We keep losing orders from shops that build power supplies and radio modules. Their lines run small batches, with a lot of parts in trays and on wide tape, and they place half of it by hand. I want an SMT pick and place machine for them, to stand between printer and oven. Parts run from 3 mm to 30 mm square, up to 10 mm tall and 25 g, placed within 60 µm, at 15,000 small parts an hour. Some stacked packages, up to 12 mm square, need a dip in flux first.

It has to fit their lines. Boards arrive at 900 mm above the floor on two tracks, whose outer rails are fixed 660 mm apart, and may be gripped by 5 mm of their edge. Boards go up to 460 x 250 mm on both tracks, or 460 x 500 mm on one, and a change may take 4 s. It gets 2.1 m of line (the link conveyors are cut to suit), 3.1 m from aisle to aisle, and a floor good for 3.5 t. Supply is three-phase, 200 to 400 V, 16 A, plus air at 0.6 MPa. We need at least 35 JEDEC trays (322.6 x 135.9 x 7.62 mm) on board, any of them ready within 10 s. It ships with feeding for two 44 mm tapes (EIA-481, 380 mm reels) and room for four more. One person should be able to load the next job's trays and tapes elsewhere and roll them up. No hand may reach anything that moves.

We'd build 300 a year and sell at about €90,000, so parts and labour must stay under €50,000. We're machine builders with our own sheet-metal and machining shop; castings come from outside. There's €80,000 for tooling, all in, and six fitters for final assembly.

## Design

**What 15,000 parts an hour asks for**

The tapes and trays lie about 550 mm from the boards. I take 2 m/s and 20 m/s² for the long moves: one crossing lasts 0.55/2 + 2/20 = 0.38 s. A nozzle needs about 0.1 s to go down 44 mm and up again at 1 m/s.

A head with eight nozzles then spends 16 x 0.1 + 2 x 0.38 = 2.4 s a trip before any short moves. One such head would have only 8 x 3,600/15,000 = 1.9 s. Two heads have 3.8 s. Taking two rows of four past the part camera costs about 0.3 s, which leaves 0.08 s for each of 14 short moves: 32 mm at 20 m/s², with no time to settle. So there are two heads with eight nozzles each.

**Layout**

| Choice | Taken | Rejected, and why |
|---|---|---|
| What moves | heads over a still board | A moving board of 460 x 500 needs about 920 x 1,000 of table room under a fixed head |
| Y drive | linear motor | A 20 mm screw over 1.3 m whips near 1,500 rpm; with 20 lead that is 0.5 m/s |
| Motors per gantry | one, at one end | A second costs another coil, drive and read head |
| Nozzle turning | one stepper and belt per row of four | Nozzles stand at 26 pitch; a stepper is 42 wide |
| Tray access | still magazine, moving lift | Raising a whole magazine by 403 puts its top pallet at z 1,234, up through guard and hood |
| Reels | hung below the feeders | Behind them, 380 mm reels make the machine about 3.4 m deep |

The rear half is the front half turned by 180 degrees. Side frames, knees, gantries and heads are therefore the same pieces twice, which serves both the cost and the tooling limit.

**Gantries that share two rails**

Each side frame carries one size 25 rail and one magnet track. A gantry is driven on its own frame and floats on the other. With about 45 kg moving (estimate), 900 N peak gives 20 m/s².

Driving one end twists the beam. Even with all the mass at the head's far end, the two carriages, 156 apart, take 900 x 0.891/0.156 = 5.1 kN each, against a rating of 26.5 kN.

A beam 20 K warmer grows by 970 x 23e-6 x 20 = 0.45 mm, which would load both rails sideways. The idle saddle therefore has four leaves 1.5 thick, which bend and let the beam grow.

At full speed a gantry brings 0.5 x 45 x 2² + 900 x 0.025 = 112 J into its buffer, which is rated at 136 J.

**Eight nozzles in a small head**

Tubular linear motors push hollow ball-spline shafts. A spring holds each nozzle up with 3.7 N against 1.2 N of weight, so no nozzle drops when the power goes.

The wide nozzle's 5 mm mouth holds 0.06 x 19.6 = 1.2 N at 60 kPa. A 25 g part leaves 0.93 N of grip; with friction of 0.5 it slides at about 19 m/s². Heavy parts must travel at reduced acceleration.

**Boards held by 5 mm**

Belts run at z 900 under lips 5 deep. A 32 mm cylinder lifts two bars with about 360 N and presses the board up against the lips. The inner rails move on ball screws from 30 to 590 width; over 300, the other lane is closed.

**Thirty-six trays behind one opening**

One magazine holds 18 pallets at 20 pitch, and each pallet holds two trays. A part of 10 in its tray can stand up to 17.6 high. With 1.5 of sheet that makes 19.1, and the rest is for paint and sag; a pitch of 15 would be 4.1 short. A hook on the lift draws a pallet out by a T slot. The slowest exchange is two hook strokes and twice the full lift: 2 x 402/160 + 2 x 403/500 = 6.6 s.

The cabinet and a 17-slot feeder cart dock alike: on two pins, in upright slots 16.3 and 18 wide, and with a tapered locking rod. Castors set the height. The head camera measures the pick points after each docking.

**Pieces, at 300 machines a year**

| Pieces | Material | Process and what it asks |
|---|---|---|
| Base, side frames, knees | cast iron GJL-300 | sand cast without cores, so pockets open one way; relieved, milled |
| Beams | aluminium 6063-T6 | extruded; seats skimmed in one set-up |
| Saddles, head blocks, conveyor rails, feeder bodies | aluminium 6061-T6 | milled |
| Sleeves, turn pulleys | aluminium 6061-T6 | turned |
| Nozzles; holders | stainless 440C; 303 | turned; nozzles hardened, tips ground |
| Shells, hoods, roof, cabinet, bins | steel DC01, mostly 1.9 | laser, brake, powder coat; no dies |
| Chassis, lift plate | steel S235 | laser; the chassis is folded |
| Pallets | steel DC01, 1.52 | turret punch with lances, one fold |
| Cutter blade; die | steel D2; C45 | hardened and ground |
| Feeder gear; pinion | bronze CuSn12; steel C45 | turned, hobbed |
| Monitor housing; nozzle retainer | ABS; TPU | injection moulded |

Tooling comes to three casting patterns, one extrusion die, two moulds, forms for the bent panes, a lancing tool and drilling jigs. Moulded covers would add a large tool for each shape, so the shells are sheet.

Guide rails, ball splines, motors, screws, cylinders, cameras, drives, pump, valves, castors and switches are bought.

**Order of assembly**

1. Base on its feet, docks, and the electric bays in its sides.
2. Conveyor, part cameras and nozzle changers.
3. Knees, cutters, feeder tables, bins, blanking plates, dip unit and feeders.
4. Side frames, rails, tracks; then gantries with their heads, whose plates and motor blocks are built on the bench.
5. Shells, hoods, roof and side panels.
6. Cabinet and cart roll in last.

Bench-built groups let six fitters work side by side. At about 1,700 hours a year each, they have 6 x 1,700/300 = 34 hours a machine. Whether that is enough isn't shown; the hours of each step have to be worked out.

**Check against the brief**

| Target | Verdict |
|---|---|
| 15,000 parts an hour | To be tested, after a trip is worked out with longer moves, settling, vacuum and the Y motor's mean force, which must stay within 420 N. It needs feeders on both sides: each head picks only from its own side, so each bank carries one of the two fitted. With both in front, one head would have 1.9 s for a trip of over 2.4 |
| 60 µm | To be tested; 0.5 µm scales on both axes, cameras for marks and parts. Y is read only at the driven end, so the beam's yaw at the head must be calculated too |
| 3 to 30 mm, 10 mm tall | Met: raised tips stand at z 947, and the pallets' pitch of 20 leaves room for tray parts that stand 17.6 high. Parts of 30 exceed the 26 pitch, so a head has room for four, but its changer holds only two wide nozzles. The part camera looks through an opening of 28, so larger parts need several pictures |
| 25 g | To be tested, at reduced acceleration |
| Flux dip, 12 mm square | Met, for the front head: the scraper levels a ring from about radius 32 to 50 |
| Board sizes | Met: 300 wide on both lanes, 590 on one; all nozzles cover 594 in X |
| Line height, rails, edge | Met: 900, 660 apart, 5 |
| Change in 4 s | Met by calculation: 1,155/530 + 2 x 33/100 = 2.8 s, plus starts and stops |
| 2.1 m of line | Met by the machine itself: 1,858 over the lids' screws. The covers that its board gates still need reach out over the link conveyors, to about 2,600 in all; whether the line has room for them is a question to the buyer |
| 3.1 m deep | Met: 2,798 over the bins |
| 3.5 t | 3.0 t, estimated with cabinet and cart; to be weighed. Evenly loaded, each foot bears at most 7.4 of its 20 kN |
| 16 A, 200 to 400 V | To be measured: 5,000/(1.73 x 200) = 14.4 A at a power factor of 1, and 16 A allow no less than 0.9. Drives with plain rectifiers often fall below that, so their joint load must be added up before release, and power factor correction fitted if it is too high; the transformer accepts 200 to 480 V |
| 0.6 MPa air | Met: regulated to 0.5 |
| 35 trays, 10 s | Met: 36 trays; 6.6 s plus starts and stops |
| Two tapes, four more | Met: two fitted, two more on the banks, five on the cart, with other blanking plates beside them. The cart's five are enough; on the banks, the free end of each reel arbor still needs an M6 thread for the second reel's knob |
| One person rolls up a job | To be tested; the full cabinet is about 150 kg, and loading ahead needs a second cabinet and cart, which the model doesn't include; whether the price must cover them is a question to the buyer |
| No reach to moving parts | Not met while a feeder slot can be open, nor at the board gates: these are 67 high and about 480 from the heads, where ISO 13857 asks for 850. Covers over the link conveyors, not in the model yet, must add 370 a side. Else to be assessed. Hoods, cabinet door and tray lid have coded switches |
| €50,000 | Not costed; parts and labour have yet to be priced. Repeated halves, one motor per gantry and one turning motor per four nozzles serve it |
| €80,000 tooling | Not costed, and quotes for the tools above are needed first; sheet covers serve it |

**Weak spots I accept, but for the first**

- The plates over empty feeder slots are screwed on but have no switch. The machine must not run with a slot open. Safety switches in line with those of the hoods must see to that, on both banks and the cart. How they tell an open slot from one with a plate or a feeder, and what they cost, has to be worked out; the model doesn't have them yet.
- Opening the tray lid stops the whole machine.
- The gantries can't pass each other.
- With 36 mm pockets, only one nozzle of the eight reaches the outer tray's corner pocket nearest the aisle.
- Four nozzles turn together, so angles are set one part after another.

design.py (build123d, millimetres) builds the pieces and their assembly, and ends with product, the parts list, where each made piece names the folder of its shop programs. Its other words: bodies: what moves as one, the first standing still; joins: how the copies of a body hold; joints: a tree, each at 0 in the pose drawn; stops: copies that meet at the end of a range; loops: pins that close a linkage; couples: gears, screws, belts and cables; followers: pushed along until they touch; springs: their two ends; order: each copy with the way it comes from, and how far; show: about six seconds of the product at work; yearly: how many are made in a year; spec: the ratings, loads, sizes and flows of such a product; drives: what moves each axis; tools: tool points with their payload; harnesses: wires and cables with their ends, holds and runs, cut to length. Part 1 of 8:

FILE: design.py
"""SMT pick and place machine with two gantries, two board lanes, a tray cabinet and tape banks.

Boards travel along x. The rear half is the front half turned 180 degrees about z; sizes are those of the front half.
"""

import math
from collections import defaultdict

from build123d import *


# ---------------------------------------------------------------- Stock and standard parts

T, T3, T5, T6, T12, PANE_T, LAMINATE = 1.9, 3.04, 4.76, 6.35, 12.7, 3, 1.6
PITCH = {3: 0.5, 4: 0.7, 5: 0.8, 6: 1, 8: 1.25, 10: 1.5, 12: 1.75, 20: 1.5, 22: 1, 24: 3, 25: 1.5, 44: 1}
FINE_PITCH = {(piece, 8): 1 for piece in ("Home sensor", "Fixed rail", "Lift table")}  # inductive switches are M8 x 1
CLEAR = {3: 3.4, 4: 4.5, 5: 5.5, 6: 6.6, 8: 9, 10: 11, 12: 13.5, 20: 20.5, 22: 22.5, 44: 44.5}
COUNTERBORE = {3: 6, 4: 7.5, 5: 9.5, 6: 11, 8: 14, 10: 17.5, 12: 20}
CAP_HEADS = {3: (5.5, 3, 2.5), 4: (7, 4, 3), 5: (8.5, 5, 4), 6: (10, 6, 5), 8: (13, 8, 6), 10: (16, 10, 8), 12: (18, 12, 10)}  # ISO 4762: across, high, key
BUTTON_HEADS = {3: (5.7, 1.65, 2), 4: (7.6, 2.2, 2.5), 5: (9.5, 2.75, 3), 6: (10.5, 3.3, 4)}  # ISO 7380
SCREW_LENGTHS = (6, 8, 10, 12, 16, 20, 25, 30, 35, 40, 45, 50, 60, 70, 80, 90)
SHOULDER_D, SHOULDER_HEAD, SHOULDER_THREAD = 8, (13, 4), 6.5  # low-head shoulder screws with an M6 thread
STANDOFF, RUN_OUT, GROMMET_D = 6, 2.5, 16  # the run-out of a thread is given in pitches
RAIL_25 = dict(wide=23, high=22, waist=17, screw=6, sink=9, top=40, gap=5.5, block=(84, 48), holes=(35, 35), thread=6, deep=8)
RAIL_15 = dict(wide=15, high=15, waist=11, screw=4, sink=5.5, top=28, gap=4.5, block=(61, 34), holes=(26, 26), thread=4, deep=6)
RAIL_12 = dict(wide=12, high=8, waist=10, screw=3, sink=3.5, top=13, gap=3, block=(35, 27), holes=(15, 20), thread=3, deep=4)
RAIL_PITCH, RAIL_SHOULDER = 180, 3  # rails are pushed against a machined edge, and drilled at a multiple of the usual pitch
TRACK_W, TRACK_PLATE, TRACK_H, TRACK_HOLES, COIL_W, MOTOR_H = 80, 9.5, 13.2, (200, 70), 77, 45  # iron-core linear motors
NEMA, NEMA_HOLES, NEMA_PILOT, NEMA_SHAFT, NEMA_FLAT, MOTOR_SINK = 42, 31, 22, (5, 20), 2, 3.2  # NEMA 17
SCREW_12 = dict(d=12, lead=4, nut=(24, 40), flange=(40, 30, 10), circle=32, journal=10, lock=16, end=8, tail=8, axis=22)  # with BK10 and BF10 supports
SCREW_16 = dict(d=16, lead=10, nut=(28, 57), flange=(48, 40, 10), circle=38, journal=12, lock=19, end=10, tail=10, axis=25)  # with BK12 and BF12
WIDTH_COUPLING, LIFT_COUPLING = (25, 28, 5, 8), (32, 28, 14, 10)  # outside, length, bores
SUPPORT_W, SUPPORT_HOLES, FIXED_T, FREE_T, JOURNAL_L, DRIVE_END = 60, 46, 25, 20, 36, 15

# ---------------------------------------------------------------- Base, side frames and docks

WIDTH, HEIGHT, BOARD_Z, PICK_Z = 1300, 1444, 900, 903
BED_X, BED_Y, BED_Z, BASE_Z, DECK_T, STOCK = 585, -440, 750, 100, 45, 5
HORN_X, HORN_Y, FOOT_AT, FOOT_D = (505, BED_X), 880, (580, 750), 160
BAY_X, BAY_W, CELL_W, CELL_Y = 400, 830, 740, (14, 415)
CABLE_WAYS, CABLE_WAY_D, CROSS_WAY, CROSS_WAY_D, LIFTING_HOLES = (920, 500), 50, (335, 400), 60, (1160, 600)
LANE_WAY_Y = 290
FRAME_X, GIRDER_X, GIRDER_Z, FRAME_WEB, FRAME_FOOT, GATE_Y = 600, 460, (950, 1050), 22, 30, 400
FRAME_BOLT_X, FRAME_BOLTS_Y, FRAME_POCKETS = 545, (470, 585, 810), ((425, 630), (650, 855))
NARROW_X, WIDE_X = -520, 395  # inner sides of the posts and shells
GUIDE_Y, GUIDE_Z, GUIDE_TOE, STRIP_T, STRIP_Y, STRIP_Z = (-1190, -480), (35, 160), -592, 14, (-1090, -490), (114, 144)
DOCK_PINS_X, DOCK_PIN_Z, DOCK_PIN_D, DOCK_EYES_W, DOCK_EYE_H, DOCK_SOCKET_AT = (-430, -85), 148, 15.85, (16.3, 18), 22, (-257.5, 148)
LOCK_AT, LOCK_CYLINDER = (-555, -1150), dict(bore=20, stroke=25, wide=36, long=72, rod=10, proud=6, holes=25.5, taper=(1.5, 6))

# ---------------------------------------------------------------- Gantries; y is counted from the beam's middle

GANTRY_Y, Y_TRAVEL, HEAD_X, X_TRAVEL = -700, 1200, -300, 672
Y_RAIL_X, Y_RAIL_L, Y_TRACK_X, Y_TRACK_L, Y_COIL_L, Y_CARRIAGES = 485, 1700, 555, 1440, 244, 156
SADDLE_X, SADDLE_T, SADDLE_Z = (443, 596), 20, GIRDER_Z[1] + RAIL_25["top"]
Y_TRACK_Z, HEAD_NOTCH, GANTRY_NOTCH = SADDLE_Z - MOTOR_H, (456, -68), (529, 104)  # the saddle's notches are room for the buffers' strokes
IDLE_SADDLE, IDLE_PAD, IDLE_RELIEF, LEAF_T, LEAF_X, LEAF_Y = (76, 140), 50, 1.5, 1.5, 33, (6, 47)
BEAM_L, BEAM_W, BEAM_Z, BEAM_WALL, BEAM_FOOT, BEAM_BOLTS = 1020, 90, (SADDLE_Z + SADDLE_T, 1275), 6, (136, 10), ((454, 485), 114)
BEAM_DOWELS, DOWEL = ((452, -29), (500, 29)), (10, 20)
X_RAIL_Y, X_RAILS_Z, X_RAIL_L, X_TRACK_L, X_COIL_L, X_CARRIAGES = -BEAM_W / 2, (1140, 1260), 880, 816, 146, 120
PLATE_Y, X_MOTOR_Z = X_RAIL_Y - RAIL_15["top"], sum(X_RAILS_Z) / 2
X_TRACK_Y, BEAM_FACE_T = PLATE_Y + MOTOR_H, 10
STOP_T, STOP_BOLT_X = 28, 10
Y_STOP = dict(block="End stop", buffer="Buffer", wide=80, high=72, axis=55, bolt=10, bolts=60, thread=25, body=100, stroke=25, nose=5)
X_STOP = dict(block="Head stop", buffer="Head buffer", wide=58, high=65, axis=50, bolt=8, bolts=40, thread=20, body=62, stroke=12, nose=4)
Y_CHAIN = dict(inside=(25, 57), outside=(36, 73), radius=75, link=46, travel=Y_TRAVEL)
X_CHAIN = dict(inside=(18, 37), outside=(23, 48), radius=48, link=31, travel=X_TRAVEL)
Y_CHAIN_AT, X_CHAIN_AT, TRAY_Z, TRAY_Y = (567, -110), (-70, 10), 1162, (-880, -30)  # the moving ends on gantry and head
FIXED_TIE, MOVING_TIE = 36, 50  # strain reliefs, from the chain's ends
Y_ARM_Z, X_ARM_Z = TRAY_Z + 2 * Y_CHAIN["radius"] + Y_CHAIN["outside"][0], BEAM_Z[1] + 2 * X_CHAIN["radius"] + X_CHAIN["outside"][0]
SCALE_T, RIDE_HEIGHT, X_SCALE_Y = 0.4, 0.8, X_RAIL_Y + 8
Y_READ_HEAD, X_READ_HEAD, Y_LEAD_AT = ((-17, -SCALE_T - RIDE_HEIGHT), 36, (-58, 0)), (36, (0, 44), (4, 18)), (550, 50)

# ---------------------------------------------------------------- Heads; x is counted from the head's middle

HEAD_W, PLATE_T, PLATE_Z, TONGUE = 208, 10, (995, 1350), (12, 2)  # one groove in the plate lines up the tongues of both blocks
BLOCK_Y, BLOCK_Z, BLOCK_W, WING_T = (PLATE_Y - PLATE_T - 80, PLATE_Y - PLATE_T), (995, 1035), 112, 8
NOZZLE_PITCH, ROWS_Y, TURN_MOTOR_X, HEAD_CAMERA_AT = 26, (-141, -105), 80, (84, -146)
NOZZLE_STROKE, TIP_Z, NOZZLE_L, SHANK, HOLDER = 48, PICK_Z + 44, 23, (7, 7), (11, 22)  # nozzle 7 in a holder bored 7.15; the tip goes 4 past the pick level
SEAT_Z = TIP_Z + NOZZLE_L
SLEEVE_Z, SLEEVE_D, PULLEY_Z, CARTRIDGE = (SEAT_Z + HOLDER[1], 1047), 10, 1039, (10, 19, 34)
PULLEY_TEETH, PULLEY_D, GROOVE_D, GROOVE_L, TURN_BELT = 32, 19.86, 1.2, 7, (0.7, 6)  # 2 mm toothed belt
PULLEY_FLANGE, BELT_TAKE_UP, GUIDE_ROOF = 23, 2, (SLEEVE_Z[1] + 0.3, SLEEVE_Z[1] + 2.5)
SHAFT_D, SPLINE_BALL, SHAFT_STUD, SHAFT_L = 6, 1.6, 7, SLEEVE_Z[1] + NOZZLE_STROKE - SLEEVE_Z[0]
SPRING_D, SPRING_WIRE, SPRING_L = 10, 0.7, 80
STATOR_D, STATOR_Z, AIR_GAP, MOTOR_BLOCK_Z, MOTOR_BLOCK_W, EAR_T, EARS_W = 24, (1130, 1210), 0.5, (1160, 1260), 118, 6, 152
ROD_D, ROD_TOP, TAIL_D, TAIL_TOP, VENT = 10, STATOR_Z[1] + NOZZLE_STROKE, 4, MOTOR_BLOCK_Z[1] + NOZZLE_STROKE + 4, (18, 1235)
MANIFOLD_Z, MANIFOLD_BOLTS, VALVE_BANK, INLET_AT = (MOTOR_BLOCK_Z[1], 1318), (52, 64), (100, 72, 28), (26, 38)
SEAL_D, SEAL_BORE, SEAL_WEB, SEAL_T, SEAL_SQUEEZE, GLAND_ROOM = 16, 3.7, 3, 1.5, 0.3, 1.2
HEAD_BOARD, HEAD_BOARD_HOLES, HEAD_BOARD_AT, BOARD_RIB_W = (82, 140), ((-31, -14), (31, -14)), (-135, 1214), 7
COVER_Y, COVER_Z = -181, (1100, 1396)

# ---------------------------------------------------------------- Conveyor; a rail's y is counted from its lane side

FIXED_Y, LANE, LANES = -330, 300, (30, 590)  # lanes over 300 need the other one closed, and both clamp tables
LANE_RAIL_X, LANE_RAIL_Z, LANE_RAIL_T, LEDGE, LIP = (-921, 921), (844, 910), 12, 3.5, 5  # SMEMA: a board is held by 5 of its edge
RAIL_FOOT, RAIL_BEVEL, RAIL_BOLT_Z, UNDERSIDE = ((305, 460), 820), 5, 830, 25  # the room for parts under a board, from 11 inside its edges
DRIVE_X, IDLE_X, EDGE_PULLEYS, EDGE_BELT = 885, -913, (62, 20), (1, 3)  # the large pulleys keep their shaft below that room
BELT_Z, IDLE_Z = (BOARD_Z - EDGE_BELT[0] - d / 2 for d in EDGE_PULLEYS)
LEDGE_SPANS, LIP_SPANS = ((IDLE_X + 14, DRIVE_X - 24), (893, BOARD_Z - EDGE_BELT[0])), ((-270, 270), (BOARD_Z + 7, LANE_RAIL_Z[1]))
LIGHT_BARRIER, BOARD_SENSOR_Z, HOME_SENSOR = (20, 12, 11), 872, (8, 34)
THIN_BEARING, HEX_AF, PULLEY_HUB, SHAFT_SEAT, SHAFT_DOG, SHAFT_WAY = (12, 21, 5), 7.938, 18, 9, 5, (11, 4)  # 6801
RAIL_SEATS = {1: (NEMA_PILOT + 0.1, 2.5), -1: (THIN_BEARING[1] - 0.01, THIN_BEARING[2])}
RAIL_POSTS, WIDTH_RAIL_X, WIDTH_RAIL_L, WIDTH_SCREW_X, LEG_T, LEG_TOP, LEG_OFFSET, MOUNT_T = 880, 390, 740, 330, 12, RAIL_BOLT_Z + 10, 36, 8
CLAMP_TABLE, CLAMP_Y, CLAMP_POSTS, CLAMP_FEET, CLAMP_SLOTS, CLAMP_PIN_Z, CLAMP_GAP, CLAMP_T = (520, 332), -168, 360, 460, 340, 878, 3.7, 1.21
CLAMP_CYLINDER, CLAMP_WELL, TABLE_POST_H, TABLE_BUSH = dict(bore=32, stroke=35, wide=45, long=58, rod=16, proud=7, holes=34), (56, 20), 125, (20, 28, 80)
CLAMP_TOOTH = 8  # the two tables mesh by so much
CLAMP_LIFT, CLAMP_REST = LIP_SPANS[1][0] - LEDGE_SPANS[1][1], UNDERSIDE  # the bars close on the thinnest board; lowered, they hang above the table
CLAMP_Z = BED_Z - CLAMP_WELL[1] + CLAMP_CYLINDER["long"] + CLAMP_CYLINDER["proud"]
BAR_Z = (CLAMP_Z + T6 + CLAMP_REST, LEDGE_SPANS[1][1])
STATION_Y, CHANGER_X, CHANGER_W, PART_CAMERA_X, REJECT_X, NEST_Z = -392, -110, 130, 50, 150, PICK_Z + NOZZLE_L - 6

# ---------------------------------------------------------------- Covers, hoods and consoles

SIDE, LINING, SKIRT_Z, WAIST_Z, SEAM = WIDTH / 2, WIDTH / 2 - T, 55, 720, 3
POST_Y, NOSE_Y, CHIN_Y, ROOF_Y, CROWN_R, CHEEK_Y = -1100, -1160, -1130, 783, 420, -908
CROWN = [(-1025, HEIGHT, CROWN_R - T), (NOSE_Y, 1264, 20)]
SHELL = [(-ROOF_Y - 1, HEIGHT), *CROWN, (NOSE_Y, 1080), (CHIN_Y, 1040), (CHIN_Y, 845), (POST_Y, 838), (POST_Y, WAIST_Z + SEAM)]
PAD_X, PAD_Y, PANEL_KNOB_Z, WALL_SCREW_Z, TIE_SCREWS = 578, 458, 561, 945, (50, 688)
WALL_PORT, WALL_HOLES = ((-690, -580), (1240, 1360)), [(-1075, 940), (-1075, 750), (-18, 1160), (-18, 1100)]
TIE_X, POST_SLOT, POST_HOLE, PANEL_NOTCH, EXTENSION_WAY = (SIDE - NARROW_X) / 2, ((585, 615), (622, 630)), (540, 350), (60, 100), (846, 795)
EXTENSION_X, EXTENSION_Z, EXTENSION_BEVEL, BOARD_GATE = 925, (770, 1010), 75, (700, (868, 935))
LID_X, LID_W, LID_HANDLE, LID_HANDLE_AT = 660, 440, (120, 68, 20), (824, 140)
FAN_AT, FAN, FAN_COVER, LAMP_AT, LAMP = (520, -500), (120, 25, 105), (230, 170), (560, -300), (60, 324)
GAUGE_X, GAUGES_Z, GAUGE_D, PRESSURE_SWITCH_Z, AIR_UNIT_Z, AIR_WINDOW = -585, (403, 340, 278), 52, 489, 175, (82, 60)
HOOD_X, HOOD_AXIS, HOOD_OPEN, HOOD_SILL, HINGE_L = (NARROW_X + 2, WIDE_X - 2), (-ROOF_Y - 2, HEIGHT + 4), 58, 1055, 60
HOOD_MID, WINDOW_W, WINDOW_Z, WINDOW_Y, ROOF_EDGE = sum(HOOD_X) / 2, 850, 1185, -815, 32
HOOD = [(HOOD_AXIS[0] - 2, HEIGHT), *CROWN, (NOSE_Y, 1080), (-1141, HOOD_SILL), (-1112, HOOD_SILL)]
HOOD_HANDLE, HOOD_HANDLE_Z, HOOD_LOCK_AT, GUARD_Y, KEEPER_Y, INTERLOCK_X = (154, 36, 16), 1128, (96, 1122), -1120, -1095, 150
INTERLOCK, INTERLOCK_MAGNET, INTERLOCK_HOLES = (36, 26, 13), (36, 10, 26), 22  # they switch face to face within 6
CHEEK_WAY, MONITOR_WAY_Z, MONITOR_LEAD = (-1060, 1077), 1240, -92
STRUT_ENDS, STRUT_TUBE, STRUT_ROD = ((-918, 1392), (-918, 1170)), 195, 185
CONSOLE_X, CONSOLE_Y, CONSOLE_Z, STOP_AT, ISOLATOR_AT = (440, LINING), -1215, (868, 1208), (582, 958), (565, 785)
BUTTONS = {(487, 1150): "White button", (548, 1150): "White button", (609, 1150): "Black button", (487, 1088): "Black button", (548, 1088): "White button"}
MONITOR, MONITOR_WALL, MONITOR_AT, MONITOR_TILT, SCREEN = (270, 222, 40), 3, (532, -1222, 1237), 16, (195, 125)

# ---------------------------------------------------------------- Tray cabinet and feeder cart

CABINET_X, CABINET_Y, CABINET_Z, CHASSIS_Z, RACK_BACK, WELL_Z = (-500, -15), (-1280, -460), (150, 1005), (110, 175), -915, 880
CASTOR_D, CASTOR_TRAIL, CASTOR_STEM, CASTORS, GRIP_W, GRIP_H, GRIP_D, GRIP_R, GRIP_AT = 75, 24, 14, (425, 740), 295, 60, 19.05, 40, (-280, -1225)
DOOR_X, DOOR_Y, DOOR_Z, DOOR_PIVOT, DOOR_WINDOW, PULL_AT, PULL = (-472, -46), (-1307, -1285), (418, 900), (-56, -1295), ((-212, -89), (497, 854)), (-381, 773), (113, 52)
DOOR_OPEN, FLAP_AXIS, FLAP_Z, FLAP_OPEN, FLAP_HINGE_L, FLAP_KNOB_AT, BUMPER = 90, (-1281, 1009), 905, 154, 240, (-272, 935), (20, 15)
DOOR_SWITCH_AT, FLAP_SWITCH_AT, SHELF_WAYS = (-442, 520), (-64, 965), ((-455, -1245), (-55, -1190))
SERVICE_Z, SERVICE_BOSS, TOE_NOTCHES, TOE_TAB = (CABINET_Z[0], 408), ((-390, -64), 14), ((DOOR_X[0], -396), (-100, -70)), (-272, -228)
HOUSING_HOLES = [(-1110, 480), (-1110, 210)]
PALLET_X, PALLET, PALLET_T, PALLET_Z, PALLET_PITCH, PALLET_COUNT, STACK_Z, GROOVE = -243, (290, 350), 1.52, 893.8, 20, 18, 490.8, (4, 4)
SHELF_Z, RACK_T, PALLET_SENSOR_AT, JEDEC_TRAY = 436, 9.53, (-180, 421), (135.9, 322.6, 7.62)
TRAY_BAY, BAY_GAP, BAY_END, LANCE, LANCE_PITCH = (136.5, 323.2), 3, -11, (12, 7), 200  # JEDEC tray bay; the nozzles reach the trays' corner pockets
LIFT_X, LIFT_Y, LIFT_STROKE, LIFT_RAILS, LIFT_RAIL_L, LIFT_MOTOR_Z, SERVO = -41.6, -687, 403, 140, 500, 313, (60, 150, 50, 14, 49.5)
OVERTRAVEL, LEAD_IN = 5, (10, 2)  # past the end stations, and the run and drop at the mouths of grooves and runways
LIFT_SCREW_L = LIFT_STROKE + 2 * OVERTRAVEL + SCREW_16["nut"][1]
CABINET_BOARD_AT, LIFT_DRIVE_AT, TIE_SADDLES, TABLE_TIE = (-400, -700), (-260, -1080), ((-610, 600), (-525, 640)), (-386, -525)
TABLE_Y, TABLE_Z, HOOK_STROKE, HOOK_Y, HOOK_SCREW_X, HOOK_MOTOR_Y = (-906, -460), 850, 402, -478.5, -48, -485
HOOK_PLAY, HOOK_ARM, HOOK_SENSOR_AT = 3, (-20.5, HOOK_MOTOR_Y - MOUNT_T - HOOK_Y), (-25, -898.5)
HOOK_HEAD, PALLET_TRAVEL = (-11, -5.5), HOOK_STROKE - HOOK_PLAY  # the head is counted from the drawn pallet's rear edge
HOOK_SLOT = (HOOK_HEAD[0] - HOOK_PLAY, HOOK_HEAD[1] + 0.3)
HOOK_FLANGE, HOOK_NUT_HOLES, HOOK_JOURNAL = 3.5, 16, (5, 6.5)
STEADY_W, STEADY_T, STEADY_SCREW_AT, STEADY_Y = 30, 4.5, (-9, -884), HOOK_Y - HOOK_STROKE + HOOK_ARM[0] - HOOK_FLANGE
STAY_R, STAY_TOE, STAY_SLOT = (54, 68), 12, (-80, -50)
CART_X, CART_WEB, REEL_TROUGH = -205, 25, ((-1250, 187), (-1140, 132), (-1030, 187))  # the nozzles reach every slot

# ---------------------------------------------------------------- Tape banks; x is counted from the middle of the bank, feeder or dip unit

BANK_X, SLOT_PITCH, BANK_SLOTS, CART_SLOTS, FEEDER_TABLE_Y, FEEDER_Z, KEYWAY, LATCH_Z = 190, 21, 13, 17, (-900, -700), 785, 8, 765
T_SLOT_W, T_SLOT_Z, KEY_PLAY, TABLE_BOLTS = 12.5, (FEEDER_Z - 13, FEEDER_Z - 7), 0.05, (278, 140)
KNEE_W, KNEE_Z, KNEE_WALL, KNEE_SIDE = 312, 520, 24, 20
CHUTE_W, CHUTE_Y, CUTTER_T, DIE_Y, BLADE_Y, GIB_X = SLOT_PITCH * (BANK_SLOTS - 1) + 12, (-604, -576), 6, (-625, -530), (-581, -540), (133, 155)
CUTTER_CYLINDER, CUTTER_AXIS, CUTTER_RAKE, GIB_H = dict(CLAMP_CYLINDER, stroke=25, long=60, proud=14), CLAMP_CYLINDER["wide"] / 2, 8, 11
DUCT_Y, DUCT_Z, DUCT_R, CUTTER_GUARD_Y, CUTTER_GUARD_TOP = (-650, -584), PICK_Z + 4, 56, (-645, -572), 888
SOCKET_STRIP, SOCKET_Y, SOCKET_PITCH = (306, 30, 20), -1160, 16
BIN_W, BIN_Y, BIN_Z, BIN_FLOOR, BIN_TOP, BIN_BACK, DRAWER_Y, DRAWER_H, SHAFT_TOP = 308, -1399, (57, 265), 86, 715, -902, -470, 108, BED_Z - 2 * KNEE_WALL - 4
BIN_SLOT, BIN_HOLE = ((-1305, -1285), (405, 480)), (-1280, 215)
REEL_AT, REEL_D, REEL_W, REEL_BORE, ARBOR, TAPE_W, TAPE_T, TAPE_RISE_Y = (-1195, 400), 380, 50, 13, (12.7, 96), 44, 0.4, -1300
TAPE_POCKETS, TAPE_BEND, REEL_KNOB, FEEDER_SCREW, FEEDER_EAR_Y, EAR_SLOT = (36, 12.5), 50, (38, 9.5, 8), (12.7, 360), -1200, 15.2  # EIA-481 tape
FEEDER_W, FEEDER_Y, FEEDER_TOP, FEEDER_SLOTS, WEB_X, CORD_X, CORD = 58, (-1330, -648), PICK_Z + 1, (-4, -1), (-12, 1), -25, (1.5, 2)
MODULE, GEAR_TEETH, PINION_TEETH, GEAR_W, SPROCKET_PINS, SPROCKET_T, GEAR_HUB, CORD_PULLEYS = 0.8, 58, 17, 5, 60, 0.91, 25, (22, 11)
SPROCKET_AT, TAKE_UP_AT, TAKE_UP_D, TAKE_UP_FLANGE, FEEDER_BOARD_X, FEEDER_BOARD_AT = (-690, 864.8), (-1060, 874), 42, 60, -18, (-835, 828)
PIN_W, PIN_TIP, PIN_FLANK, PIN_H = 1.15, 0.6, 0.5, 1.3  # 1.47 across the corners, for the 1.5 holes of EIA-481 tape
MOTOR_BOARD, MOTOR_BOARD_HOLES = (110, 60), ((-50, 0), (50, 0))
DIP_X, DIP_W, DIP_Y, DIP_COVER, DIP_BOX_Y, DISH_Y, DISH_Z, DISH, TANK_AT = 295, 156, (-1298, -665), (-795, 895), -1185, -722, 880, (110, 25, 21), (-25, -1190)
FLUX_PORT, SPOUT_AT, ARBOR_COLLAR = (25, -20), (-15, -808), (19.05, (-T6 / 2 - 3, -T6 / 2))

# ---------------------------------------------------------------- Guards round the feeders; their gaps pass no more than a finger (ISO 13857)

APRON_Z, TUNNEL_Y, TUNNEL_Z, BLANK_TOP = 985, (-1000, FEEDER_TABLE_Y[0]), FEEDER_TOP + 6, FEEDER_TOP + 2
BANK_GUARD_X, BANK_GUARD_WAY, HANGER_BOLTS, CART_WAY_Z = (CABINET_X[1] + 8, WIDE_X - 1), (168, 732), (240, 738), 708
BLANKS = {1: "Narrow blanking plate", 3: "Blanking plate", 5: "Wide blanking plate"}  # by the slots that they shut; a feeder takes three

# ---------------------------------------------------------------- Electric bays; u runs along the plate

DRIVE_PLATE_W, DRIVE_PLATE_Z, SILL_W, DIN_RAIL_L, DIN_RAIL_Z, IO_BOARD, CARRIER_H = 750, (110, 670), 170, 750, 560, (160, 100), 20
GLAND_AT, SHARED_UNIT_AT, TRANSFORMER_BOLTS, TRANSFORMER_FOOT, POWER_TERMINALS_AT = (530, -330), (220, 245), (170, 205), (230, 4), (-75, 455)
BASE_EARTH, PANEL_EARTH, SHELL_EARTH, CABINET_EARTH = (PAD_X, -PAD_Y, 560), (SIDE - 13, -60, SKIRT_Z + T), (WIDE_X + T5, -1030, 800), (-200, -780, CHASSIS_Z[0] + T5)
EARTH_FLANGE = (13, 1.5)
HOUSING_EARTH, SERVICE_EARTH = (CABINET_X[0] + T + EARTH_FLANGE[1], -980, 230), (-230, CABINET_Y[0] - SERVICE_BOSS[1] + EARTH_FLANGE[1], 280)
MODULES = {"Servo drive": (60, 160, 140), "Valve island": (110, 70, 60), "Transformer": (220, 180, 140), "Computer": (200, 160, 80), "Vacuum pump": (130, 110, 150),
           "Power terminals": (60, 160, 50)}
DIN_UNITS = {"Power supply": (82, 124, 125), "Terminals": (160, 90, 60), "Inlet terminals": (26, 90, 60),
             "Breaker": (54, 85, 70), "Contactor": (45, 80, 85), "Safety relay": (23, 100, 110)}
TERMINAL_PITCH, POWER_PITCH = 5.2, 8.2  # three-level terminals have six lines of clamps, and power terminals two
TERMINAL_GROUPS = {"IO": (-62, 12), "dock valve": (-10, 12), "air switch": (10, 12), "supply": (66, 12), "safety": (-48, 24), "across": (40, 24), "bank": (-28, 36), "air unit": (28, 36),
                   "head": (-62, -12), "dock": (-10, -12), "drive 1": (-48, -24), "monitor": (-20, -24), "relay": (46, -24), "drive 2": (-28, -36), "computer": (52, -36)}
POWER_GROUPS = {"earth": (-15, -70), "across": (-15, -36), "distribution": (-15, 6), "control supply": (-15, 34), "supply": (-15, 62),
                "drive 1": (15, -50), "drive 2": (15, -22), "dock": (15, 6), "panel": (15, 30), "pump": (15, 56)}
PLUGS = {"Head board": {"J1": (-14, -36), "J2": (14, -36), "J3": (-14, -63), "J4": (14, -63), "J5": (-10, 36), "J6": (14, 36), "J7": (0, 62)},
         "IO board": {"J1": (-60, 40), "J2": (-28, 40), "J3": (10, 40), "J4": (52, 40), "J5": (-52, -23), "J6": (-8, -20), "J7": (22, -20), "J8": (56, -20)},
         "Motor board": {"J1": (-22, 23), "J2": (30, 7), "J3": (10, 23)}}


# ================================================================ Features

RIGHT, LEFT, BACK, FRONT, UP, DOWN, ZERO = (1, 0, 0), (-1, 0, 0), (0, 1, 0), (0, -1, 0), (0, 0, 1), (0, 0, -1), (0, 0, 0)
ALONG, CUT = {"X": RIGHT, "Y": BACK, "Z": UP}, Mode.SUBTRACT


def about(centre, size):
    return centre - size / 2, centre + size / 2


def span(size):
    """A size lies about zero; a pair of ends is put in order."""
    return tuple(sorted(size)) if isinstance(size, (tuple, list)) else about(0, size)


def inset(ends, by):
    return span(ends)[0] + by, span(ends)[1] - by


def middle(ends):
    return sum(span(ends)) / 2


def extent(ends):
    return span(ends)[1] - span(ends)[0]


def row(centre, pitch, count):
    return [centre + pitch * (k - (count - 1) / 2) for k in range(count)]


def grid(u, v, centre=(0, 0)):
    return [(a, b) for b in about(centre[1], v) for a in about(centre[0], u)]


def opposite(way):
    return tuple(-v for v in way)


def pitch_of(piece, d):
    return FINE_PITCH.get((piece, d), PITCH[d])


def polar(radius, degrees, centre=(0, 0)):
    return centre[0] + radius * math.cos(math.radians(degrees)), centre[1] + radius * math.sin(math.radians(degrees))


def rectangle(u, v, radius=0):
    (u0, u1), (v0, v1) = span(u), span(v)
    return [(u0, v0, radius), (u1, v0, radius), (u1, v1, radius), (u0, v1, radius)]


def hexagon(across_flats):
    return [polar(across_flats / math.sqrt(3), 60 * k) for k in range(6)]


def workplane(axis, at):
    """Sketches across X are drawn in y and z, across Y in x and z, across Z in x and y."""
    return {"X": Plane.YZ, "Y": Plane.XZ, "Z": Plane.XY}[axis].offset(-at if axis == "Y" else at)


def outline(points):
    """The sketch through corners (u, v) or (u, v, radius)."""
    corners, arcs = [Vector(*point[:2]) for point in points], []
    for k, (here, point) in enumerate(zip(corners, points)):
        if len(point) > 2 and point[2]:
            back, on = (corners[k - 1] - here).normalized(), (corners[(k + 1) % len(corners)] - here).normalized()
            half = math.radians(back.get_angle(on)) / 2
            leg, rise = point[2] / math.tan(half), point[2] / math.sin(half) - point[2]
            arcs.append([here + back * leg, here + (back + on).normalized() * rise, here + on * leg])
        else:
            arcs.append([here])
    edges = []
    for arc, following in zip(arcs, arcs[1:] + arcs[:1]):
        if len(arc) > 1:
            edges.append(Edge.make_three_point_arc(*arc))
        if (following[0] - arc[-1]).length > 1e-6:
            edges.append(Edge.make_line(arc[-1], following[0]))
    return Face(Wire(edges))


def prism(axis, points, along, mode=Mode.ADD):
    prisms(axis, [points], along, mode)


def prisms(axis, outlines, along, mode=Mode.ADD):
    """A pattern of sketches in one extrusion."""
    extrude([workplane(axis, span(along)[0]) * outline(points) for points in outlines], extent(along), dir=ALONG[axis], mode=mode)


def block(x, y, z, mode=Mode.ADD):
    prism("Z", rectangle(x, y), z, mode)


def rounds(axis, d, along, centres=((0, 0),), mode=Mode.ADD):
    """Round bosses at centres in the sketch."""
    circles = [workplane(axis, span(along)[0]).location * Pos(*centre) * Face(Wire.make_circle(d / 2)) for centre in centres]
    extrude(circles, extent(along), dir=ALONG[axis], mode=mode)


def bores(axis, d, along, centres=((0, 0),)):
    rounds(axis, d, along, centres, CUT)


def turned(profile, mode=Mode.ADD):
    """Revolves a half section of (radius, z) about z."""
    revolve(Plane.XZ * outline(profile), Axis.Z, mode=mode)


def stepped(start, *steps, mode=Mode.ADD):
    """A turned shape from start along z; each step is a diameter and where it ends."""
    levels = [start] + [end for _, end in steps]
    turned([(0, start), *[(d / 2, z) for k, (d, _) in enumerate(steps) for z in levels[k:k + 2]], (0, levels[-1])], mode)


def band(path, t, radius=None):
    """The section of a sheet that lies to the left of a path (to the right if t is negative). A third number at a corner is its inside radius."""
    corners = [Vector(*point[:2]) for point in path]
    ways = [(b - a).normalized() for a, b in zip(corners, corners[1:])]
    near, far = [], []
    for here, point, before, after in zip(corners, path, ways[:1] + ways, ways + ways[-1:]):
        turn, mitre = before.cross(after).Z * t, Vector(UP).cross(before + after) / (1 + before.dot(after))
        inside = point[2] if len(point) > 2 else radius or abs(t)
        radii = (0, 0) if abs(turn) < 1e-9 else (inside + abs(t), inside) if turn > 0 else (inside, inside + abs(t))
        near.append((here.X, here.Y, radii[0]))
        far.append((here.X + mitre.X * t, here.Y + mitre.Y * t, radii[1]))
    return near + far[::-1]


def folded(axis, path, along, t=T, radius=None):
    prism(axis, band(path, t, radius), along)


def pan(axis, u, v, face, edges, t=T):
    """A sheet at face with flanges that reach to edges, for the low and high side of u and of v; None leaves one off."""
    names, sizes = [name for name in "XYZ" if name != axis], (span(u), span(v))
    sense = math.copysign(1, next(edge for edge in edges if edge is not None) - face)
    for k in (0, 1):
        (low, high), (first, last), others = sizes[k], edges[2 * k:2 * k + 2], edges[2 - 2 * k:4 - 2 * k]
        path = [(low, first)] * (first is not None) + [(low, face), (high, face)] + [(high, last)] * (last is not None)
        order = 1 if names[k] < axis else -1
        width = [end + way * (2 * t + 0.5) * (edge is not None) for end, way, edge in zip(sizes[1 - k], (1, -1), others)]
        folded(names[1 - k], [point[::order] for point in path], width, t * sense * order)


def lump(axis, u, v, start, end, radius=0, draft=1, tip=0):
    """A block of a casting, which narrows from start to end by its draft; tip rounds the far edges."""
    taper = abs(end - start) * math.tan(math.radians(draft))
    near, far = workplane(axis, start) * outline(rectangle(u, v)), workplane(axis, end) * outline(rectangle(inset(u, taper), inset(v, taper)))
    solid, way = Solid.make_loft([near.outer_wire(), far.outer_wire()], ruled=True), Vector(ALONG[axis])
    for size, level in ((radius, (start + end) / 2), (tip, end)):
        if size:
            solid = solid.fillet(size, [edge for edge in solid.edges() if abs(edge.center().dot(way) - level) < abs(end - start) / 4])
    return solid


def machined(faces):
    """Takes the stock off a casting: each face is its outward way, the spans of the cut, and a cutter's radius if it is a pocket."""
    for way, x, y, z, *radius in faces:
        k = [abs(v) for v in way].index(1)
        prism("XYZ"[k], rectangle(*[size for n, size in enumerate((x, y, z)) if n != k], *radius), (x, y, z)[k], CUT)


def screw_holes(piece):
    """The holes that the layout's screws need in this piece."""
    for kind in ("counterbore", "clear", "tapped"):
        if tools := [Solid.make_cylinder(d / 2, depth, Plane(mouth, z_dir=way)) for what, d, depth, mouth, way in HOLES[piece] if what == kind]:
            add(tools, mode=CUT)


def motor_bore(along):
    """For a NEMA 17 shaft with its flat."""
    with BuildSketch(Plane.XY.offset(along[0])) as bore:
        Circle(NEMA_SHAFT[0] / 2 + 0.02)
        with Locations((NEMA_FLAT + 0.02, 0)):
            Rectangle(2, 6, align=(Align.MIN, Align.CENTER), mode=CUT)
    extrude(bore.sketch, extent(along), mode=CUT)


# ================================================================ Standard parts and families of bought units


def make_cap_screw(d, length):
    across, high, key = CAP_HEADS[d]
    with BuildPart() as screw:
        stepped(-length, (d, 0), (across, high))
        prism("Z", hexagon(key), (0.45 * high, high), CUT)
    return screw.part


def make_button_screw(d, length):
    across, high, key = BUTTON_HEADS[d]
    with BuildPart() as screw:
        turned([(0, -length), (d / 2, -length), (d / 2, 0), (across / 2, 0), (across / 2, high, 0.8 * high), (0, high)])
        prism("Z", hexagon(key), (0.4 * high, high), CUT)
    return screw.part


def toothed_washer():
    return [polar(4 - 0.8 * (k % 3 == 2), 15 * k) for k in range(24)]


def make_earth_screw():
    """Its toothed washer stands off by the ring terminal, which lies on z = 0."""
    with BuildPart() as screw:
        add(Pos(0, 0, 1.8) * make_button_screw(4, 8))
        prism("Z", toothed_washer(), (0.8, 1.8))
    return screw.part


def make_earth_stud():
    """Its flange is welded on from inside and kept bare for the ring terminal; washer and nut are drawn in one with it"""
    with BuildPart() as stud:
        stepped(-EARTH_FLANGE[1], (EARTH_FLANGE[0], 0), (4, 8))
        prism("Z", toothed_washer(), (0.8, 1.8))
        prism("Z", hexagon(7), (1.8, 5))
    return stud.part


def make_shoulder_screw(length):
    across, high = SHOULDER_HEAD
    with BuildPart() as screw:
        stepped(-SHOULDER_THREAD, (6, 0), (SHOULDER_D - 0.02, length), (across, length + high))
        prism("Z", hexagon(4), (length + 1, length + high), CUT)
    return screw.part


def make_nut(d, across_flats, high):
    with BuildPart() as nut:
        prism("Z", hexagon(across_flats), (0, high))
        bores("Z", d, (0, high))
    return nut.part


def make_tube(outside, bore, length):
    with BuildPart() as tube:
        rounds("Z", outside, (0, length))
        bores("Z", bore, (0, length))
    return tube.part


def make_dowel():
    with BuildPart() as dowel:
        rounds("Z", DOWEL[0], (0, DOWEL[1]))
        chamfer(dowel.edges().filter_by(GeomType.CIRCLE), 1)
    return dowel.part


def make_grommet(t):
    """For a sheet that lies between z = 0 and t."""
    with BuildPart() as grommet:
        stepped(-2, (GROMMET_D + 3, 0), (GROMMET_D, t), (GROMMET_D + 3, t + 2))
        bores("Z", GROMMET_D - 3, (-2, t + 2))
    return grommet.part


def make_standoff():
    with BuildPart() as standoff:
        prism("Z", hexagon(5), (0, STANDOFF))
        rounds("Z", 3, (-5, 0))
        screw_holes("Standoff")
    return standoff.part


def make_outer_ring(bore, outside, wide):
    race = (bore + outside) / 2
    with BuildPart() as ring:
        rounds("Z", outside, (0, wide))
        stepped(0, (race, 0.3 * wide), (race + 2, 0.7 * wide), (race, wide), mode=CUT)
    return ring.part


def make_inner_ring(bore, outside, wide):
    race = (bore + outside) / 2 - 0.06
    with BuildPart() as ring:
        stepped(0, (race, 0.3 * wide + 0.03), (race + 2, 0.7 * wide - 0.03), (race, wide))
        bores("Z", bore, (0, wide))
    return ring.part


def rail_section(size, play=0):
    half, waist, high = size["wide"] / 2 + play, size["waist"] / 2 + play, size["high"]
    side = [(half, 0), (half, 0.4 * high), (waist, 0.5 * high), (waist, 0.65 * high), (half, 0.75 * high), (half, high + play)]
    return side + [(-y, z) for y, z in reversed(side)]


def make_rail(piece, size, length):
    with BuildPart() as rail:
        prism("X", rail_section(size), length)
        screw_holes(piece)
    return rail.part


def make_carriage(piece, size):
    length, wide = size["block"]
    with BuildPart() as carriage:
        block(0.7 * length, wide, (size["gap"], size["top"]))
        block(length, wide - 1, (size["gap"], size["top"] - 1))  # end caps with wipers and grease stores
        prism("X", rail_section(size, 0.03), length, CUT)
        screw_holes(piece)
    return carriage.part


def make_track(piece, length):
    """The coil's pull of 1700 N lifts the back iron by 0.03 between its screws; the air gap is 0.5."""
    with BuildPart() as track:
        block(length, TRACK_W, (0, TRACK_PLATE))
        block(length, TRACK_HOLES[1] - 12, (TRACK_PLATE, TRACK_H))
        screw_holes(piece)
    return track.part


def make_coil(piece, length):
    with BuildPart() as coil:
        prism("Z", rectangle(length, COIL_W, 4), (TRACK_H + 0.5, MOTOR_H))
        screw_holes(piece)
    return coil.part


def make_stepper(piece, length, shaft=NEMA_SHAFT[0]):
    with BuildPart() as motor:
        block(NEMA, NEMA, (-length, 0))
        chamfer(motor.edges().filter_by(Axis.Z), 3)
        rounds("Z", NEMA_PILOT, (0, 2))
        bores("Z", shaft + 0.06, (-18, 2))
        screw_holes(piece)
    return motor.part


def make_stepper_shaft():
    d, length = NEMA_SHAFT
    with BuildPart() as shaft:
        rounds("Z", d, (-17.9, length))
        block((NEMA_FLAT, d), d, (4, length), CUT)
    return shaft.part


def make_ball_screw(size, length):
    """The thread begins at z = 0; below it lie the journal and the drive end. The lock nut is drawn in one with it"""
    with BuildPart() as screw:
        stepped(-JOURNAL_L - DRIVE_END, (size["end"], -JOURNAL_L), (size["journal"], 0), (size["d"], length), (size["tail"], length + 12))
        prism("Z", hexagon(size["lock"]), (-FIXED_T - 8, -FIXED_T - 0.05))
    return screw.part


def make_ball_nut(piece, size):
    """The flange lies below z = 0."""
    (d, length), (across, flats, thick) = size["nut"], size["flange"]
    with BuildPart() as nut:
        stepped(-thick, (across, 0), (d, length - thick))
        block(across + 1, flats, (-thick, length), Mode.INTERSECT)
        bores("Z", size["d"] + 0.1, (-thick, length))
        screw_holes(piece)
    return nut.part


def make_support(piece, size, bore, thick):
    with BuildPart() as support:
        block(SUPPORT_W, (-size["axis"], 10), (0, thick))
        block(34, (10, 17), (0, thick))
        bores("Z", size[bore] + 0.04, (0, thick))
        screw_holes(piece)
    return support.part


def make_coupling(piece, outside, length, motor_end, screw_end):
    with BuildPart() as coupling:
        stepped(0, (outside, 0.35 * length), (outside - 3, 0.65 * length), (outside, length))
        stepped(0, (motor_end, length / 2), (screw_end, length), mode=CUT)
        prisms("X", [rectangle((0, outside), z) for z in ((0, 0.35 * length), (0.65 * length, length))], 1, CUT)
        screw_holes(piece)
    return coupling.part


def make_cylinder(piece, size):
    """Compact air cylinder; the rod leaves its face at z = 0."""
    with BuildPart() as barrel:
        prism("Z", rectangle(size["wide"], size["wide"], 4), (-size["long"], 0))
        stepped(-size["stroke"] - 20, (size["bore"], -12), (size["rod"] + 0.06, 0), mode=CUT)
        screw_holes(piece)
    return barrel.part


def make_piston_rod(piece, size):
    """As it stands drawn in."""
    with BuildPart() as piston:
        stepped(-size["stroke"] - 20, (size["bore"] - 0.1, -size["stroke"] - 12), (size["rod"], size["proud"]))
        if "taper" in size:
            (drop, run), radius, tip = size["taper"], size["rod"] / 2, size["proud"]
            turned([(radius, tip - run), (radius, tip), (radius - drop, tip)], CUT)
        screw_holes(piece)
    return piston.part


def make_fixed_leaf(piece, length):
    """The hinge's axis is x; its leaves lie on z = -4."""
    with BuildPart() as leaf:
        block(length, (0, 19), (-4, -1))
        rounds("X", 8, length)
        block(length / 2 + 0.1, 9, 9, CUT)
        rounds("X", 4, length)
        screw_holes(piece)
    return leaf.part


def make_moving_leaf(piece, length):
    with BuildPart() as leaf:
        block(length, (-19, -4.5), (-4, -1))
        block(length / 2, (-4.5, 0), (-4, -1))
        rounds("X", 8, length / 2)
        bores("X", 4.06, length)
        screw_holes(piece)
    return leaf.part


def make_board(piece, size):
    with BuildPart() as board:
        prism("Z", rectangle(*size, 2), (0, LAMINATE))
        screw_holes(piece)
    return board.part


# ================================================================ Base, side frames and docks


def base_casting():
    """A deck on walls, open below, with a bay in each side and four horns that carry the feet."""
    top, sole, ceiling = BED_Z + STOCK, BASE_Z - STOCK, BED_Z - DECK_T
    with BuildPart() as casting:
        add(lump("Z", 2 * BED_X - 20, 2 * (15 - BED_Y), top, sole))
        for side in (1, -1):
            add(lump("Z", [side * x for x in HORN_X], 2 * (HORN_Y + 15), top, sole, 12))
            add([lump("Z", about(side * FOOT_AT[0], 84), about(y, 130), top, sole, 24) for y in span(2 * FOOT_AT[1])])
            add(lump("Z", (side * (BAY_X + 4), side * WIDTH), BAY_W, sole - 1, ceiling, 24, tip=16), mode=CUT)
            add(lump("Z", CELL_W, [side * y for y in CELL_Y], sole - 1, ceiling, 40, tip=16), mode=CUT)
    return casting.part


def base_faces():
    faces = [(UP, span(2 * FRAME_X), span(2000), (BED_Z, BED_Z + 20)),  # leaves a shoulder over each foot, which lines up the side frame
             (DOWN, span(WIDTH), span(2000), (BASE_Z - 20, BASE_Z))]
    (low, top), land = inset(DRIVE_PLATE_Z, 60), about(SHARED_UNIT_AT[1] + TRANSFORMER_BOLTS[1] / 2, 35)
    for s in (1, -1):
        faces += [((0, -s, 0), span(WIDTH), (-s * (HORN_Y + 11), -s * 1000), (0, 800)),  # ends of the horns
                  ((0, -s, 0), span(WIDTH), (-s * HORN_Y, -s * 1000), (0, WAIST_Z + 2)),  # seats of the posts
                  ((0, -s, 0), (s * (BANK_X - 165), s * (BANK_X + 165)), (s * BED_Y, -s * 500), (KNEE_Z - 10, 800)),  # seat of the knee
                  ((0, -s, 0), (-s * 470, s * 360), (s * BED_Y, -s * 500), (0, 210)),  # seat of dock pins, socket and bin
                  (DOWN, (s * NARROW_X, -s * 470), (-s * 465, -s * 1000), (0, GUIDE_Z[1] + 10), 10),  # seat of the dock guide
                  (UP, span(CLAMP_WELL[0]), about(s * CLAMP_Y, CLAMP_WELL[0]), (BED_Z - CLAMP_WELL[1], 800), 10),  # well of the clamp cylinder
                  ((s, 0, 0), (s * BAY_X, s * 480), span(DRIVE_PLATE_W + 6), (0, DRIVE_PLATE_Z[1] + 10))]  # seat of the drive plate
        faces += [((s, 0, 0), (s * (BAY_X - 4), s * 480), span(DRIVE_PLATE_W + 6), z) for z in ((low, land[0]), (land[1], top))]  # room for screws' tips; the land bears the transformer
        faces += [((s, 0, 0), (s * PAD_X, s * 600), about(y, 60), (PANEL_KNOB_Z - 30, 800)) for y in span(2 * PAD_Y)]  # seats of the panel posts
    return faces


def bush_seats():
    return grid(CLAMP_POSTS, -2 * CLAMP_Y)


def make_base():
    with BuildPart() as base:
        add(base_casting())
        machined(base_faces())
        bores("Z", CABLE_WAY_D, (BED_Z - DECK_T - 20, BED_Z), grid(*CABLE_WAYS))
        bores("X", CROSS_WAY_D, 2 * BAY_X, [(side * CROSS_WAY[0], CROSS_WAY[1]) for side in (1, -1)])
        bores("Z", CABLE_WAY_D, (BED_Z - DECK_T - 20, BED_Z), [(0, y) for y in span(2 * LANE_WAY_Y)])
        for side in (1, -1):
            bores("Y", 24, (side * BED_Y, side * (BED_Y + 60)), [(side * DOCK_SOCKET_AT[0], DOCK_SOCKET_AT[1])])
        bores("Z", TABLE_BUSH[1], (BED_Z - DECK_T - 5, BED_Z), bush_seats())
        bores("X", 50, WIDTH, [(y, LIFTING_HOLES[1]) for y in span(LIFTING_HOLES[0])])
        screw_holes("Base")
    return base.part


def side_frame_casting():
    """A ribbed girder on two legs, which bridges the conveyor."""
    back = FRAME_X + STOCK
    with BuildPart() as casting:
        add(lump("X", 2 * HORN_Y, (GIRDER_Z[0], GIRDER_Z[1] + RAIL_SHOULDER + STOCK + 2), back, GIRDER_X - STOCK, 8))
        for side in (1, -1):
            add(lump("X", (side * (GATE_Y - STOCK), side * (HORN_Y - 4)), (BED_Z - STOCK - 1, GIRDER_Z[0] + 20), back, HORN_X[0], 3))
            for ends in FRAME_POCKETS:
                add(lump("X", [side * y for y in ends], (BED_Z + FRAME_FOOT + 2, GIRDER_Z[0] - 8), HORN_X[0] - 1, FRAME_X - FRAME_WEB, 16, 2, 8), mode=CUT)
        add([lump("X", about(y, 265), inset(GIRDER_Z, 25), GIRDER_X - STOCK - 1, 548, 12, 2, 8) for y in row(0, 287, 6)], mode=CUT)
    return casting.part


def side_frame_faces():
    across, along = (GIRDER_X - 20, FRAME_X + 20), span(2 * HORN_Y + 40)
    faces = [(UP, across, along, (GIRDER_Z[1] + RAIL_SHOULDER, 1100)), (DOWN, across, along, (700, BED_Z)),
             (UP, (Y_RAIL_X - RAIL_25["wide"] / 2, across[1]), along, (GIRDER_Z[1], 1100)),  # seat of the rail
             (UP, (Y_TRACK_X - TRACK_W / 2 - 0.5, across[1]), along, (Y_TRACK_Z, 1100)),  # seat of the magnet track
             (RIGHT, (FRAME_X, across[1]), along, (700, 1100)), (LEFT, (across[0], GIRDER_X), along, (700, 1100))]
    for side in (1, -1):
        faces.append((RIGHT, (HORN_X[0] - 5, across[1]), (side * (GATE_Y - 50), side * GATE_Y), (700, GIRDER_Z[0] - 2), 10))
        faces += [(LEFT, (across[0], FRAME_BOLT_X + 15), [side * y for y in inset(ends, 20)], (BED_Z + FRAME_FOOT, 830), 10) for ends in FRAME_POCKETS]
    return faces


def make_side_frame():
    with BuildPart() as frame:
        add(side_frame_casting())
        machined(side_frame_faces())
        screw_holes("Side frame")
    return frame.part


def make_foot():
    """The lock nut is drawn in one with it"""
    with BuildPart() as foot:
        turned([(0, -50), (12, -50), (12, BASE_Z - 34), (30, BASE_Z - 30), (FOOT_D / 2, BASE_Z - 18, 6), (FOOT_D / 2, BASE_Z), (0, BASE_Z)])
        prism("Z", hexagon(36), (0, 19))
    return foot.part


def make_dock_guide():
    """Runs along the horn; its toe carries the lock cylinder."""
    face, low = NARROW_X + T6, CHASSIS_Z[0] - 5
    with BuildPart() as guide:
        folded("Y", [(GUIDE_TOE, GUIDE_Z[0]), (face, GUIDE_Z[0]), (face, low)], (GUIDE_Y[0], POST_Y - 5), T6, 8)
        prism("X", [(GUIDE_Y[0], 70), (-900, 70, 20), (-860, BASE_Z, 20), (GUIDE_Y[1], BASE_Z), (GUIDE_Y[1], GUIDE_Z[1]), (POST_Y, GUIDE_Z[1], 10),
                    (POST_Y - 10, low, 10), (GUIDE_Y[0], low)], (NARROW_X, face))
        screw_holes("Dock guide")
    return guide.part


def make_guide_strip():
    with BuildPart() as strip:
        prism("Z", [(0, STRIP_Y[0]), (4, STRIP_Y[0]), (STRIP_T, STRIP_Y[0] + 50), (STRIP_T, STRIP_Y[1]), (0, STRIP_Y[1])], STRIP_Z)
        screw_holes("Guide strip")
    return strip.part


def make_dock_pin():
    collar = BED_Y - CABINET_Y[1]
    with BuildPart() as pin:
        turned([(0, -20), (6, -20), (6, 0), (DOCK_PIN_D / 2, 0), (DOCK_PIN_D / 2, collar + 12), (4, collar + 22), (0, collar + 22)])
        prism("Z", hexagon(22.225), (0, collar))
    return pin.part


def make_dock_connector(piece, insert):
    """Either half of the blind-mating pair: a flange on z = 0, and the insert."""
    with BuildPart() as connector:
        prism("Z", rectangle(110, 30, 4), (0, 4))
        prism("Z", rectangle(76, 26, 4), insert)
        screw_holes(piece)
    return connector.part

# ================================================================ Gantries


def make_drive_saddle():
    (inner, outer), (front, rear) = SADDLE_X, span(Y_COIL_L)
    with BuildPart() as saddle:
        prism("Z", [(outer, front, 6), (outer, rear, 6), (GANTRY_NOTCH[0], rear, 6), (*GANTRY_NOTCH, 8), (inner, GANTRY_NOTCH[1], 2),
                    (inner, HEAD_NOTCH[1], 2), (*HEAD_NOTCH, 8), (HEAD_NOTCH[0], front, 6)], (0, SADDLE_T))
        bores("Z", 16, (0, SADDLE_T), [Y_LEAD_AT])
        bores("Z", DOWEL[0] - 0.02, (0, SADDLE_T), BEAM_DOWELS)
        screw_holes("Drive saddle")
    return saddle.part


def flexure_windows():
    """They leave four leaves beside the carriage's pad, which let the warm beam grow: 20 K bend them by 0.45, to 100 MPa."""
    edge, pad, (inner, outer), (root, tip) = IDLE_SADDLE[0] / 2 + 4, IDLE_PAD / 2, about(LEAF_X, LEAF_T), LEAF_Y
    half = [(pad, pad, 3), (pad, root, 3), (inner, root, 3), (inner, tip, 3)]
    windows = [half + [(-x, *rest) for x, *rest in reversed(half)], rectangle((outer, edge), LEAF_Y, 3), rectangle((-edge, -outer), LEAF_Y, 3)]
    return [[(side * x, side * y, radius) for x, y, radius in window] for side in (1, -1) for window in windows]


def make_idle_saddle():
    """Its ends are relieved below, and pass over the other gantry's coil and carriage when the buffers are pressed in."""
    with BuildPart() as saddle:
        prism("Z", rectangle(*IDLE_SADDLE, 4), (0, SADDLE_T))
        block(IDLE_SADDLE[0], 2 * LEAF_Y[1], (SADDLE_T - 3, SADDLE_T), CUT)
        prisms("Z", [rectangle(IDLE_SADDLE[0], (side * LEAF_Y[1], side * IDLE_SADDLE[1] / 2)) for side in (1, -1)], (0, IDLE_RELIEF), CUT)
        prisms("Z", flexure_windows(), (0, SADDLE_T), CUT)
        screw_holes("Idle saddle")
    return saddle.part


def beam_section(stock=0):
    """Rim and void of the extrusion, with stock on the rails' seats."""
    (low, top), back, foot, recess = BEAM_Z, BEAM_W / 2, BEAM_FOOT[0] / 2, about(X_MOTOR_Z, TRACK_W + 4)
    front, toe, wall = X_RAIL_Y - stock, low + BEAM_FOOT[1], BEAM_FACE_T
    ledge, edge = X_RAIL_Y - RAIL_SHOULDER, X_RAILS_Z[0] - RAIL_15["wide"] / 2 + stock
    rim = [(-foot, low), (foot, low), (foot, toe), (back, toe), (back, top), (front, top), (front, recess[1]), (X_TRACK_Y, recess[1]), (X_TRACK_Y, recess[0]),
           (front, recess[0]), (front, edge), (ledge, edge), (ledge, toe), (-foot, toe)]
    void = [(X_RAIL_Y + wall, low + BEAM_WALL), (back - BEAM_WALL, low + BEAM_WALL), (back - BEAM_WALL, top - BEAM_WALL), (X_RAIL_Y + wall, top - BEAM_WALL),
            (X_RAIL_Y + wall, recess[1] + wall), (X_TRACK_Y + wall, recess[1] + 4), (X_TRACK_Y + wall, recess[0] - 4), (X_RAIL_Y + wall, recess[0] - wall)]
    return rim, void


def make_beam():
    rim, void = beam_section()
    with BuildPart() as beam:
        prism("X", rim, BEAM_L)
        prism("X", void, BEAM_L, CUT)
        bores("Z", DOWEL[0], (BEAM_Z[0], BEAM_Z[0] + BEAM_WALL), BEAM_DOWELS)
        screw_holes("Beam")
    return beam.part
